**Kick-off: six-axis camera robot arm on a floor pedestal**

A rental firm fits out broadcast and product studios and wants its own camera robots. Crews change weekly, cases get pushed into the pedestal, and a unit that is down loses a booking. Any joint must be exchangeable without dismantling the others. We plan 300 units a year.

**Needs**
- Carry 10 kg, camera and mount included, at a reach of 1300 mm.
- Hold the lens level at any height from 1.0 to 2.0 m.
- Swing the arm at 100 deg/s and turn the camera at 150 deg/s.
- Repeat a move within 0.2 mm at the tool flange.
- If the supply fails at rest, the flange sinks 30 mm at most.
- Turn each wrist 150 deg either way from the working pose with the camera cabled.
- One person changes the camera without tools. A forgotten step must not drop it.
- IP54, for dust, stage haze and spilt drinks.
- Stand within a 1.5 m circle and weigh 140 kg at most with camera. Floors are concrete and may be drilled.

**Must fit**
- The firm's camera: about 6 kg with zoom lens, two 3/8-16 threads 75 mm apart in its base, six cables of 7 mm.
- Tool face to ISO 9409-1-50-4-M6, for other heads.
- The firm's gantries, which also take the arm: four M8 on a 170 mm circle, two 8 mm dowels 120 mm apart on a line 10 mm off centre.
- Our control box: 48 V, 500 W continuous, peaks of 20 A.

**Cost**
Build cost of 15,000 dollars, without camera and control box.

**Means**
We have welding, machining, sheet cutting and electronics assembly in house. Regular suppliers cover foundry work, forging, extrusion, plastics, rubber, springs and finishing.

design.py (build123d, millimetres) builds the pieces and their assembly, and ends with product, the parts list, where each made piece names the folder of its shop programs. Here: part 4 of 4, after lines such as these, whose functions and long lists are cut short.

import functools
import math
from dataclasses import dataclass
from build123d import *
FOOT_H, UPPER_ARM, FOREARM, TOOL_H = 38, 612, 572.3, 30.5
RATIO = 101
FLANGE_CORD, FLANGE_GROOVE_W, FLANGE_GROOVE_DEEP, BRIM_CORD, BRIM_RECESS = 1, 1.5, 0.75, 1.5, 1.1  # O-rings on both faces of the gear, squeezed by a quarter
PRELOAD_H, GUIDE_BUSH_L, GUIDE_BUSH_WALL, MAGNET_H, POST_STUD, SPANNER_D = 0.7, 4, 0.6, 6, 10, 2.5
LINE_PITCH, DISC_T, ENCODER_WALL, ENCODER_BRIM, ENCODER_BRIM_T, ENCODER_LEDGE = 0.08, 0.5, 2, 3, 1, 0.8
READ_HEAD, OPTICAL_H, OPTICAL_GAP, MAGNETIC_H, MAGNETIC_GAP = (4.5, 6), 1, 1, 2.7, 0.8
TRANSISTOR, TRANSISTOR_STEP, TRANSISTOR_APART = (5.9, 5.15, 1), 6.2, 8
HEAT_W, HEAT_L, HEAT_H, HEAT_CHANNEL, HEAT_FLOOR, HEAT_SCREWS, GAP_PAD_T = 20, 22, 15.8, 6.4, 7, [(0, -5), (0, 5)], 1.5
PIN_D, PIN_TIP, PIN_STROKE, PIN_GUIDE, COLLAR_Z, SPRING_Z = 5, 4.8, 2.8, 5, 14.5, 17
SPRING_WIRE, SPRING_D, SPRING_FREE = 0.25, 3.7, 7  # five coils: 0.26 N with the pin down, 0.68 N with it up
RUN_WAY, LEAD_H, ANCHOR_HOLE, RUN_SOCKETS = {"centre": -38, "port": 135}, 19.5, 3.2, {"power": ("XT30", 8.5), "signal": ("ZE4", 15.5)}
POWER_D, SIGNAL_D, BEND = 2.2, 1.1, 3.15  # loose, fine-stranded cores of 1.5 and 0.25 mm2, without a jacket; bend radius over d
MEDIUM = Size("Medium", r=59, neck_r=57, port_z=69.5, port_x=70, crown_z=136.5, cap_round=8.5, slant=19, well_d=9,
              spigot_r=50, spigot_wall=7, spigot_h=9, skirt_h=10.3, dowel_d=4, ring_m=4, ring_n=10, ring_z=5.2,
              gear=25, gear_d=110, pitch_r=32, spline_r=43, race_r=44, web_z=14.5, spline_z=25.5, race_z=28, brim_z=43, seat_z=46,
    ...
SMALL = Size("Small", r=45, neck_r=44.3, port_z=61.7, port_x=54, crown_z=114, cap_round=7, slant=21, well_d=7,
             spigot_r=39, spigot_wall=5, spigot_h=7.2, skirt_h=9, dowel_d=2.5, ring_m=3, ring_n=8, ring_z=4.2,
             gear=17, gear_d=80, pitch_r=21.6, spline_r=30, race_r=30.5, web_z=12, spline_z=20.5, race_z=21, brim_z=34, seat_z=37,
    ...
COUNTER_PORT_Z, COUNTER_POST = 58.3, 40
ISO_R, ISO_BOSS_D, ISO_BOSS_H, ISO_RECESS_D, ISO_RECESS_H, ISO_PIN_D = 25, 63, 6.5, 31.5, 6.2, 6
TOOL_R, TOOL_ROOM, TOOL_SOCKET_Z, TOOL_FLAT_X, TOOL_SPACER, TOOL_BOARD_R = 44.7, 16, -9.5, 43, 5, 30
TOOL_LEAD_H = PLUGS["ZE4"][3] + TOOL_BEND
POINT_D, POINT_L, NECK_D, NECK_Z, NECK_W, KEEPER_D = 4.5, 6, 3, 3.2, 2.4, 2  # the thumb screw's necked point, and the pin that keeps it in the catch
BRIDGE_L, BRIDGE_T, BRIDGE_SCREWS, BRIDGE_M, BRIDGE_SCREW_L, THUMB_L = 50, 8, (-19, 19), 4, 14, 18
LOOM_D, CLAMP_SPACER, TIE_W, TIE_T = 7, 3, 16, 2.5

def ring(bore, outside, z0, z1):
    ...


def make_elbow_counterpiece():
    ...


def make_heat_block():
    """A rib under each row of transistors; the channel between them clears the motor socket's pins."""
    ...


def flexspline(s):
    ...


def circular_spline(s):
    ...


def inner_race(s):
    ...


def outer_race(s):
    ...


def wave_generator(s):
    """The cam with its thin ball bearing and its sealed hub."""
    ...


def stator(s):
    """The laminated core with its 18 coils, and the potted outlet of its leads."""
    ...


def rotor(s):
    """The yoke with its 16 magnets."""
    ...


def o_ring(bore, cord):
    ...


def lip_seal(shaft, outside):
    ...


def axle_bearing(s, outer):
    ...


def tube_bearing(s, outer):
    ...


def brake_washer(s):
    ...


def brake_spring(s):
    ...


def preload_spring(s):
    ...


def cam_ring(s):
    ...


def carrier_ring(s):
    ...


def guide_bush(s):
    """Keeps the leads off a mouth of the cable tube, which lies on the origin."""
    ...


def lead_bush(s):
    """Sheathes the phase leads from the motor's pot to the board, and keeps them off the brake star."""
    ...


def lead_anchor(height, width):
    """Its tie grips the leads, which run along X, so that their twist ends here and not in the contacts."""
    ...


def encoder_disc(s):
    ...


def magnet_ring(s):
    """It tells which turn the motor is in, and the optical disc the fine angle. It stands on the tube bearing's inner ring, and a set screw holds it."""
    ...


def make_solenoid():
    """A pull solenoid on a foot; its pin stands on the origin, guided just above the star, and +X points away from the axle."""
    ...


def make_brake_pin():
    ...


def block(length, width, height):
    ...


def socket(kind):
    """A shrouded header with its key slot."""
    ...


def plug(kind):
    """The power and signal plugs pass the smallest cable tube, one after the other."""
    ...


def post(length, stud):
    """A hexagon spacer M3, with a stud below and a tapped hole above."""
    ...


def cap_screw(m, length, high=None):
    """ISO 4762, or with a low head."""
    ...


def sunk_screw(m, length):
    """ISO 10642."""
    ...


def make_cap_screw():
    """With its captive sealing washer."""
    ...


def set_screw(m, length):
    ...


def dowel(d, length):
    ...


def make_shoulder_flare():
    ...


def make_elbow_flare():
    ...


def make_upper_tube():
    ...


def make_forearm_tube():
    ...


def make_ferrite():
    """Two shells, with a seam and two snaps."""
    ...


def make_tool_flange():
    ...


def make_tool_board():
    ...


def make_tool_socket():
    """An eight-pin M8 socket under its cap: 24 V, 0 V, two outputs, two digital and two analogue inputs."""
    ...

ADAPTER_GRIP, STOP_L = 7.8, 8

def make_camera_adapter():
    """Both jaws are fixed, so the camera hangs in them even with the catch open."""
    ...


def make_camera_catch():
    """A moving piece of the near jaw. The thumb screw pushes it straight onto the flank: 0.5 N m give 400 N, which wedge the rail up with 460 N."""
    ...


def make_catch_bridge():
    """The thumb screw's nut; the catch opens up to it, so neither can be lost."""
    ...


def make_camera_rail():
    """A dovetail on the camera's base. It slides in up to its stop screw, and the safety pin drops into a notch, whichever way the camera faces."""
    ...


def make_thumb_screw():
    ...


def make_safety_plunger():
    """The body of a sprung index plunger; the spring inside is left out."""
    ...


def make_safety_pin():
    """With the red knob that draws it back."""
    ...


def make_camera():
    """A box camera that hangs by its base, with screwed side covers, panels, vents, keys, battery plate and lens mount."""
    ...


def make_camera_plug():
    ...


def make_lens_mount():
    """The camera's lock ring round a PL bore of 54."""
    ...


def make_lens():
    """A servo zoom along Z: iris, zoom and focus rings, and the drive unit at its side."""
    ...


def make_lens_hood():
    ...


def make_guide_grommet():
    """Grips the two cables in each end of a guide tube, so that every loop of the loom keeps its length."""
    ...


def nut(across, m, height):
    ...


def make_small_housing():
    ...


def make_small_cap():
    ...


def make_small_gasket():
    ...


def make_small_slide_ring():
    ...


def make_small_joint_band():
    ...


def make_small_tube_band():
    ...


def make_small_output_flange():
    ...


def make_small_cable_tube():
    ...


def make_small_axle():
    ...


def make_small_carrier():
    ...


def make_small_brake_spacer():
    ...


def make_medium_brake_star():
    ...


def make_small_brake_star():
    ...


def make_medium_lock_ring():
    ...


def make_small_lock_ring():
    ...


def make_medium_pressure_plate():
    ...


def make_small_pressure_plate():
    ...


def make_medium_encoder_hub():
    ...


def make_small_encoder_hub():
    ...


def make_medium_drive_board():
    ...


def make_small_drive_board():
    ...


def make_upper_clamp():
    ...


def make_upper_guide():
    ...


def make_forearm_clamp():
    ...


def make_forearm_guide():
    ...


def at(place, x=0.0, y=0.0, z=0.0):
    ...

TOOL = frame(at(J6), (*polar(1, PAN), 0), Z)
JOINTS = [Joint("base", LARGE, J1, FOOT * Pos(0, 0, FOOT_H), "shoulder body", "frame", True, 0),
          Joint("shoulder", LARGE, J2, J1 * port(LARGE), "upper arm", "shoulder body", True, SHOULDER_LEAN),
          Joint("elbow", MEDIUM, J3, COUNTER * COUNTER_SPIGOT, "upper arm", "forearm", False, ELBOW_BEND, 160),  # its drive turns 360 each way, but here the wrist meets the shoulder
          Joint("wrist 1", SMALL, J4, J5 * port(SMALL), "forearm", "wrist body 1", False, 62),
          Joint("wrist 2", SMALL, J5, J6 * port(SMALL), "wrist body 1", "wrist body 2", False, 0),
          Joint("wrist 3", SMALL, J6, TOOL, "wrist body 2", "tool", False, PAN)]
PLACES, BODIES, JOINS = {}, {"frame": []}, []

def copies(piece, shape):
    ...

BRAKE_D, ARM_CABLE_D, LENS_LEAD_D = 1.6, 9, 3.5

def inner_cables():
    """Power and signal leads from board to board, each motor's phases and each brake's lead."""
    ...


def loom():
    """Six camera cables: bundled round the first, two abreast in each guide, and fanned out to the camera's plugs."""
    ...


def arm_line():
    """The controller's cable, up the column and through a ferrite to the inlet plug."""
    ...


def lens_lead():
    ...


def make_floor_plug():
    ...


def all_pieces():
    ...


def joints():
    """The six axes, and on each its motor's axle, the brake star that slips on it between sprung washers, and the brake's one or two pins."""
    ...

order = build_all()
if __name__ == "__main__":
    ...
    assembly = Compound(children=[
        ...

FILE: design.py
        *copies("Medium brake star", make_medium_brake_star()),  # Medium brake star
        *copies("Medium lock ring", make_medium_lock_ring()),  # Medium lock ring
        *copies("Medium pressure plate", make_medium_pressure_plate()),  # Medium pressure plate
        *copies("Medium encoder hub", make_medium_encoder_hub()),  # Medium encoder hub
        *copies("Medium drive board", make_medium_drive_board()),  # Medium drive board
        *copies("Medium flexspline", flexspline(MEDIUM)),  # Medium flexspline
        *copies("Medium circular spline", circular_spline(MEDIUM)),  # Medium circular spline
        *copies("Medium wave generator", wave_generator(MEDIUM)),  # Medium wave generator
        *copies("Medium output bearing outer ring", outer_race(MEDIUM)),  # Medium output bearing outer ring
        *copies("Medium output bearing inner ring", inner_race(MEDIUM)),  # Medium output bearing inner ring
        *copies("Medium stator", stator(MEDIUM)),  # Medium stator
        *copies("Medium rotor", rotor(MEDIUM)),  # Medium rotor
        *copies("Medium bearing inner ring", axle_bearing(MEDIUM, outer=False)),  # Medium bearing inner ring
        *copies("Medium bearing outer ring", axle_bearing(MEDIUM, outer=True)),  # Medium bearing outer ring
        *copies("Medium tube bearing inner ring", tube_bearing(MEDIUM, outer=False)),  # Medium tube bearing inner ring
        *copies("Medium tube bearing outer ring", tube_bearing(MEDIUM, outer=True)),  # Medium tube bearing outer ring
        *copies("Medium shaft seal", lip_seal(MEDIUM.axle_d, MEDIUM.seal_d)),  # Medium shaft seal
        *copies("Medium hub seal", lip_seal(MEDIUM.hub_d, MEDIUM.hub_seal_d)),  # Medium hub seal
        *copies("Medium flange O-ring", o_ring(MEDIUM.flange_o_ring, FLANGE_CORD)),  # Medium flange O-ring
        *copies("Medium brim O-ring", o_ring(MEDIUM.brim_o_ring, BRIM_CORD)),  # Medium brim O-ring
        *copies("Medium friction washer", brake_washer(MEDIUM)),  # Medium friction washer
        *copies("Medium wave spring", brake_spring(MEDIUM)),  # Medium wave spring
        *copies("Medium preload spring", preload_spring(MEDIUM)),  # Medium preload spring
        *copies("Medium guide bush", guide_bush(MEDIUM)),  # Medium guide bush
        *copies("Medium cam ring", cam_ring(MEDIUM)),  # Medium cam ring
        *copies("Medium carrier ring", carrier_ring(MEDIUM)),  # Medium carrier ring
        *copies("Medium encoder disc", encoder_disc(MEDIUM)),  # Medium encoder disc
        *copies("Medium magnet ring", magnet_ring(MEDIUM)),  # Medium magnet ring
        *copies("Medium lead bush", lead_bush(MEDIUM)),  # Medium lead bush
        *copies("Medium gear screw", cap_screw(MEDIUM.gear_m, MEDIUM.fix_len)),  # Medium gear screw
        *copies("Medium flange screw", cap_screw(MEDIUM.gear_m, MEDIUM.out_len)),  # Medium flange screw
        *copies("Medium board post", post(MEDIUM.board_post, POST_STUD)),  # Medium board post
        *copies("Medium cap post", post(MEDIUM.cap_post, 6)),  # Medium cap post
        *copies("Small housing", make_small_housing()),  # Small housing
        *copies("Small cap", make_small_cap()),  # Small cap
        *copies("Small gasket", make_small_gasket()),  # Small gasket
        *copies("Small slide ring", make_small_slide_ring()),  # Small slide ring
        *copies("Small joint band", make_small_joint_band()),  # Small joint band
        *copies("Small tube band", make_small_tube_band()),  # Small tube band
        *copies("Small output flange", make_small_output_flange()),  # Small output flange
        *copies("Small cable tube", make_small_cable_tube()),  # Small cable tube
        *copies("Small axle", make_small_axle()),  # Small axle
        *copies("Small carrier", make_small_carrier()),  # Small carrier
        *copies("Small brake spacer", make_small_brake_spacer()),  # Small brake spacer
        *copies("Small brake star", make_small_brake_star()),  # Small brake star
        *copies("Small lock ring", make_small_lock_ring()),  # Small lock ring
        *copies("Small pressure plate", make_small_pressure_plate()),  # Small pressure plate
        *copies("Small encoder hub", make_small_encoder_hub()),  # Small encoder hub
        *copies("Small drive board", make_small_drive_board()),  # Small drive board
        *copies("Small flexspline", flexspline(SMALL)),  # Small flexspline
        *copies("Small circular spline", circular_spline(SMALL)),  # Small circular spline
        *copies("Small wave generator", wave_generator(SMALL)),  # Small wave generator
        *copies("Small output bearing outer ring", outer_race(SMALL)),  # Small output bearing outer ring
        *copies("Small output bearing inner ring", inner_race(SMALL)),  # Small output bearing inner ring
        *copies("Small stator", stator(SMALL)),  # Small stator
        *copies("Small rotor", rotor(SMALL)),  # Small rotor
        *copies("Small bearing inner ring", axle_bearing(SMALL, outer=False)),  # Small bearing inner ring
        *copies("Small bearing outer ring", axle_bearing(SMALL, outer=True)),  # Small bearing outer ring
        *copies("Small tube bearing inner ring", tube_bearing(SMALL, outer=False)),  # Small tube bearing inner ring
        *copies("Small tube bearing outer ring", tube_bearing(SMALL, outer=True)),  # Small tube bearing outer ring
        *copies("Small shaft seal", lip_seal(SMALL.axle_d, SMALL.seal_d)),  # Small shaft seal
        *copies("Small hub seal", lip_seal(SMALL.hub_d, SMALL.hub_seal_d)),  # Small hub seal
        *copies("Small flange O-ring", o_ring(SMALL.flange_o_ring, FLANGE_CORD)),  # Small flange O-ring
        *copies("Small brim O-ring", o_ring(SMALL.brim_o_ring, BRIM_CORD)),  # Small brim O-ring
        *copies("Small friction washer", brake_washer(SMALL)),  # Small friction washer
        *copies("Small wave spring", brake_spring(SMALL)),  # Small wave spring
        *copies("Small preload spring", preload_spring(SMALL)),  # Small preload spring
        *copies("Small guide bush", guide_bush(SMALL)),  # Small guide bush
        *copies("Small cam ring", cam_ring(SMALL)),  # Small cam ring
        *copies("Small carrier ring", carrier_ring(SMALL)),  # Small carrier ring
        *copies("Small encoder disc", encoder_disc(SMALL)),  # Small encoder disc
        *copies("Small magnet ring", magnet_ring(SMALL)),  # Small magnet ring
        *copies("Small lead bush", lead_bush(SMALL)),  # Small lead bush
        *copies("Small gear screw", cap_screw(SMALL.gear_m, SMALL.fix_len)),  # Small gear screw
        *copies("Small flange screw", cap_screw(SMALL.gear_m, SMALL.out_len)),  # Small flange screw
        *copies("Small board post", post(SMALL.board_post, POST_STUD)),  # Small board post
        *copies("Small cap post", post(SMALL.cap_post, 6)),  # Small cap post
        *copies("Solenoid", make_solenoid()),  # Solenoid
        *copies("Brake pin", make_brake_pin()),  # Brake pin
        *copies("Set screw", set_screw(3, 4)),  # Set screw
        *copies("Encoder screw", set_screw(2, ENCODER_WALL)),  # Encoder screw
        *copies("Brake spring", ring(SPRING_D - SPRING_WIRE, SPRING_D + SPRING_WIRE, 0, SPRING_Z - COLLAR_Z)),  # Brake spring
        *copies("Solenoid screw", cap_screw(3, 8)),  # Solenoid screw
        *copies("Heat block", make_heat_block()),  # Heat block
        *copies("Heat block screw", cap_screw(3, 12)),  # Heat block screw
        *copies("Gap pad", block((HEAT_W - HEAT_CHANNEL) / 2, HEAT_L, GAP_PAD_T)),  # Gap pad
        *copies("Bridge transistor", block(*TRANSISTOR)),  # Bridge transistor
        *copies("Counterpiece post", post(COUNTER_POST, 6)),  # Counterpiece post
        *copies("Optical read head", block(*READ_HEAD, OPTICAL_H)),  # Optical read head
        *copies("Magnetic read head", block(*READ_HEAD, MAGNETIC_H)),  # Magnetic read head
        *copies("XT30 socket", socket("XT30")),  # XT30 socket
        *copies("XT30 plug", plug("XT30")),  # XT30 plug
        *copies("MR60 socket", socket("MR60")),  # MR60 socket
        *copies("MR60 plug", plug("MR60")),  # MR60 plug
        *copies("MR30 socket", socket("MR30")),  # MR30 socket
        *copies("MR30 plug", plug("MR30")),  # MR30 plug
        *copies("ZE4 socket", socket("ZE4")),  # ZE4 socket
        *copies("ZE4 plug", plug("ZE4")),  # ZE4 plug
        *copies("ZE8 socket", socket("ZE8")),  # ZE8 socket
        *copies("ZE8 plug", plug("ZE8")),  # ZE8 plug
        *copies("PH socket", socket("PH")),  # PH socket
        *copies("PH plug", plug("PH")),  # PH plug
        *copies("Lead anchor", lead_anchor(LEAD_H, 2 * (POWER_D + SIGNAL_D))),  # Lead anchor
        *copies("Tool lead anchor", lead_anchor(TOOL_LEAD_H, 2 * SIGNAL_D)),  # Tool lead anchor
        *copies("Coupling screw M3x8", sunk_screw(3, 8)),  # Coupling screw M3x8
        *copies("Coupling screw M4x10", sunk_screw(4, 10)),  # Coupling screw M4x10
        *copies("Coupling screw M4x12", sunk_screw(4, 12)),  # Coupling screw M4x12
        *copies("Coupling dowel 4", dowel(4, 8)),  # Coupling dowel 4
        *copies("Coupling dowel 2.5", dowel(2.5, 8)),  # Coupling dowel 2.5
        *copies("Cap screw", make_cap_screw()),  # Cap screw
        *copies("Elbow counterpiece", make_elbow_counterpiece()),  # Elbow counterpiece
        *copies("Upper tube", make_upper_tube()),  # Upper tube
        *copies("Shoulder flare", make_shoulder_flare()),  # Shoulder flare
        *copies("Forearm tube", make_forearm_tube()),  # Forearm tube
        *copies("Elbow flare", make_elbow_flare()),  # Elbow flare
        *copies("Upper clamp", make_upper_clamp()),  # Upper clamp
        *copies("Forearm clamp", make_forearm_clamp()),  # Forearm clamp
        *copies("Upper guide", make_upper_guide()),  # Upper guide
        *copies("Forearm guide", make_forearm_guide()),  # Forearm guide
        *copies("Guide grommet", make_guide_grommet()),  # Guide grommet
        *copies("Clamp screw", cap_screw(5, 16)),  # Clamp screw
        *copies("Clamp spacer", ring(5.3, 8, 0, CLAMP_SPACER)),  # Clamp spacer
        *copies("Clamp nut", nut(8, 5, 4.7)),  # Clamp nut
        *copies("Tool flange", make_tool_flange()),  # Tool flange
        *copies("Tool board", make_tool_board()),  # Tool board
        *copies("Tool socket", make_tool_socket()),  # Tool socket
        *copies("Board spacer", ring(3.2, 6, 0, TOOL_SPACER)),  # Board spacer
        *copies("Board screw", cap_screw(3, 12)),  # Board screw
        *copies("Camera adapter", make_camera_adapter()),  # Camera adapter
        *copies("Camera catch", make_camera_catch()),  # Camera catch
        *copies("Camera rail", make_camera_rail()),  # Camera rail
        *copies("Thumb screw", make_thumb_screw()),  # Thumb screw
        *copies("Catch bridge", make_catch_bridge()),  # Catch bridge
        *copies("Catch pin", dowel(KEEPER_D, 6)),  # Catch pin
        *copies("Bridge screw", cap_screw(BRIDGE_M, BRIDGE_SCREW_L)),  # Bridge screw
        *copies("Stop screw", cap_screw(4, STOP_L)),  # Stop screw
        *copies("Safety plunger", make_safety_plunger()),  # Safety plunger
        *copies("Safety pin", make_safety_pin()),  # Safety pin
        *copies("Camera", make_camera()),  # Camera
        *copies("Lens mount", make_lens_mount()),  # Lens mount
        *copies("Lens", make_lens()),  # Lens

        *copies("Lens hood", make_lens_hood()),  # Lens hood
        *copies("Camera plug", make_camera_plug()),  # Camera plug
        *copies("Camera screw", cap_screw(9.5, 16, 6)),  # Camera screw
        *copies("Adapter screw", cap_screw(6, 16)),  # Adapter screw
        *copies("Adapter dowel", dowel(ISO_PIN_D, 12)),  # Adapter dowel
        *copies("Ferrite", make_ferrite()),  # Ferrite
        *copies("Cable tie", ring(3 * LOOM_D - 0.6, 3 * LOOM_D + 2 * TIE_T, -TIE_W / 2, TIE_W / 2)),  # Cable tie
        *copies("Studio plug", make_floor_plug()),  # Studio plug
        *copies("Controller plug", make_floor_plug()),  # Controller plug
    ])

    product = {
        "name": "Six-axis studio camera robot on a column",
        "yearly": 300,
        "pieces": all_pieces(),
        "bodies": BODIES,
        # The pedestal is bolted to a concrete floor: its weight alone would not hold a brake stop
        "stands": False,
        "mounted": [name for name in BODIES["frame"] if name.startswith(("Levelling foot", "Floor anchor"))],
        # Screws in metal are set with a medium thread locker; "glue" is a retaining compound, or the adhesive back of a gasket or gap pad
        "joins": JOINS,
        "joints": joints(),
        "stops": [{"joint": f"{j.name} {name}", "at": end, "between": brake[1::-1]} for j in JOINTS for name, brake in j.brakes.items() for end in (0, PIN_STROKE)],
        "springs": [{"copy": brake[2], "from": [f"{j.name} {name} pin", at(j.place * j.size.solenoids[name], z=COLLAR_Z)], "to": [j.case, at(j.place * j.size.solenoids[name], z=SPRING_Z)]}
                    for j in JOINTS for name, brake in j.brakes.items()],
        "couples": [{"follows": f"{j.name} rotor", "drive": j.name, "ratio": -RATIO if j.rides else RATIO, "between": j.mesh, "unit": True} for j in JOINTS],
        "drives": [{"joint": j.name, "by": j.motor, "rated": j.size.rated, "peak": j.size.peak, "speed": j.size.speed, "brake": True} for j in JOINTS],
        # The rated 10 kg include adapter, camera and lens, 6.5 kg, which slide out when the catch is opened and the safety pin drawn; they are listed with the tool link as well
        "tools": [{"on": "Tool flange-1", "at": at(TOOL, z=-TOOL_H), "payload_kg": 10}],
        # The control box gives two rails by the pale cable and the inlet, and holds their fuses, the braking resistor and the mains earth; the robot carries nothing over 48 V.
        # Motor rail: 48 V, 10 A (20 A peak), fused at 15 A. Red and black cores of 1.5 mm2 on XT30 plugs take it from board to board, so every span bears the fuse's current.
        # Control rail: 48 V, 1.5 A, fused at 2 A. The orange core takes it, beside the RS-485 pair, to every board; only the last span, to the tool board, has a 0 V core of its own.
        # Stop button: the drives slow down, then the box opens both rails. Solenoids and gate drivers hang on the control rail alone, which no turning motor can feed, so the pins drop and the bridges go off.
        # Each drive board makes 12 V, 0.3 A, for its gate drivers and 3.3 V, 0.15 A, for its controller, transceiver and both read heads, which stand on the board.
        # Each motor hangs on its board's bridge by three phase leads of 2.5, 1.5 and 0.75 mm2 (peak 26, 18 and 6 A) and a three-pole plug of 30, 30 and 15 A.
        # Each solenoid hangs on a brake switch of its board by a grey lead: 0.5 A for 0.1 s, one solenoid after the other, then pulsed down to 1 W.
        # All leads inside are finished and tested with their plugs on; the slit bushes and the anchors' ties close round them.
        # The tool board makes 24 V, 0.6 A, and reaches the M8 socket by a flat lead of eight cores.
        # Camera and lens take 12 V, 5 A, with video, sync and network, from the studio by the black loom, whose plugs are crimped on once it is drawn through the guides.
        # The loom's free loop to the camera has 0.65 m of slack; with it plugged in, the controller keeps each wrist within 180 degrees of this pose, which takes 0.53 m.
        "cables": [*inner_cables(), *loom(), {"d": ARM_CABLE_D, "finish": "#b9b8ac rubber", "through": arm_line()}, {"d": LENS_LEAD_D, "finish": "black rubber", "through": lens_lead()}],
        "order": order,
        "show": [{"move": {"base": -35, "shoulder": 25, "elbow": -40, "wrist 1": 15, "wrist 3": -110}, "seconds": 1.2},
                 {"move": {"base": 30, "shoulder": 30, "elbow": -162, "wrist 1": 132}, "seconds": 2},
                 {"move": {"wrist 1": 150, "wrist 2": 20}, "seconds": 0.7},
                 {"move": {"shoulder": 0, "elbow": 0, "wrist 1": 0, "wrist 2": 0}, "seconds": 2},
                 {"move": {"base": 0, "wrist 3": 0}, "seconds": 1}],
        "spec": {"grams": 114500, "volts": 48, "watts": 500, "mates": [["Tool flange-1", "PCD 50"], ["Foot-1", "PCD 170"]]},
    }
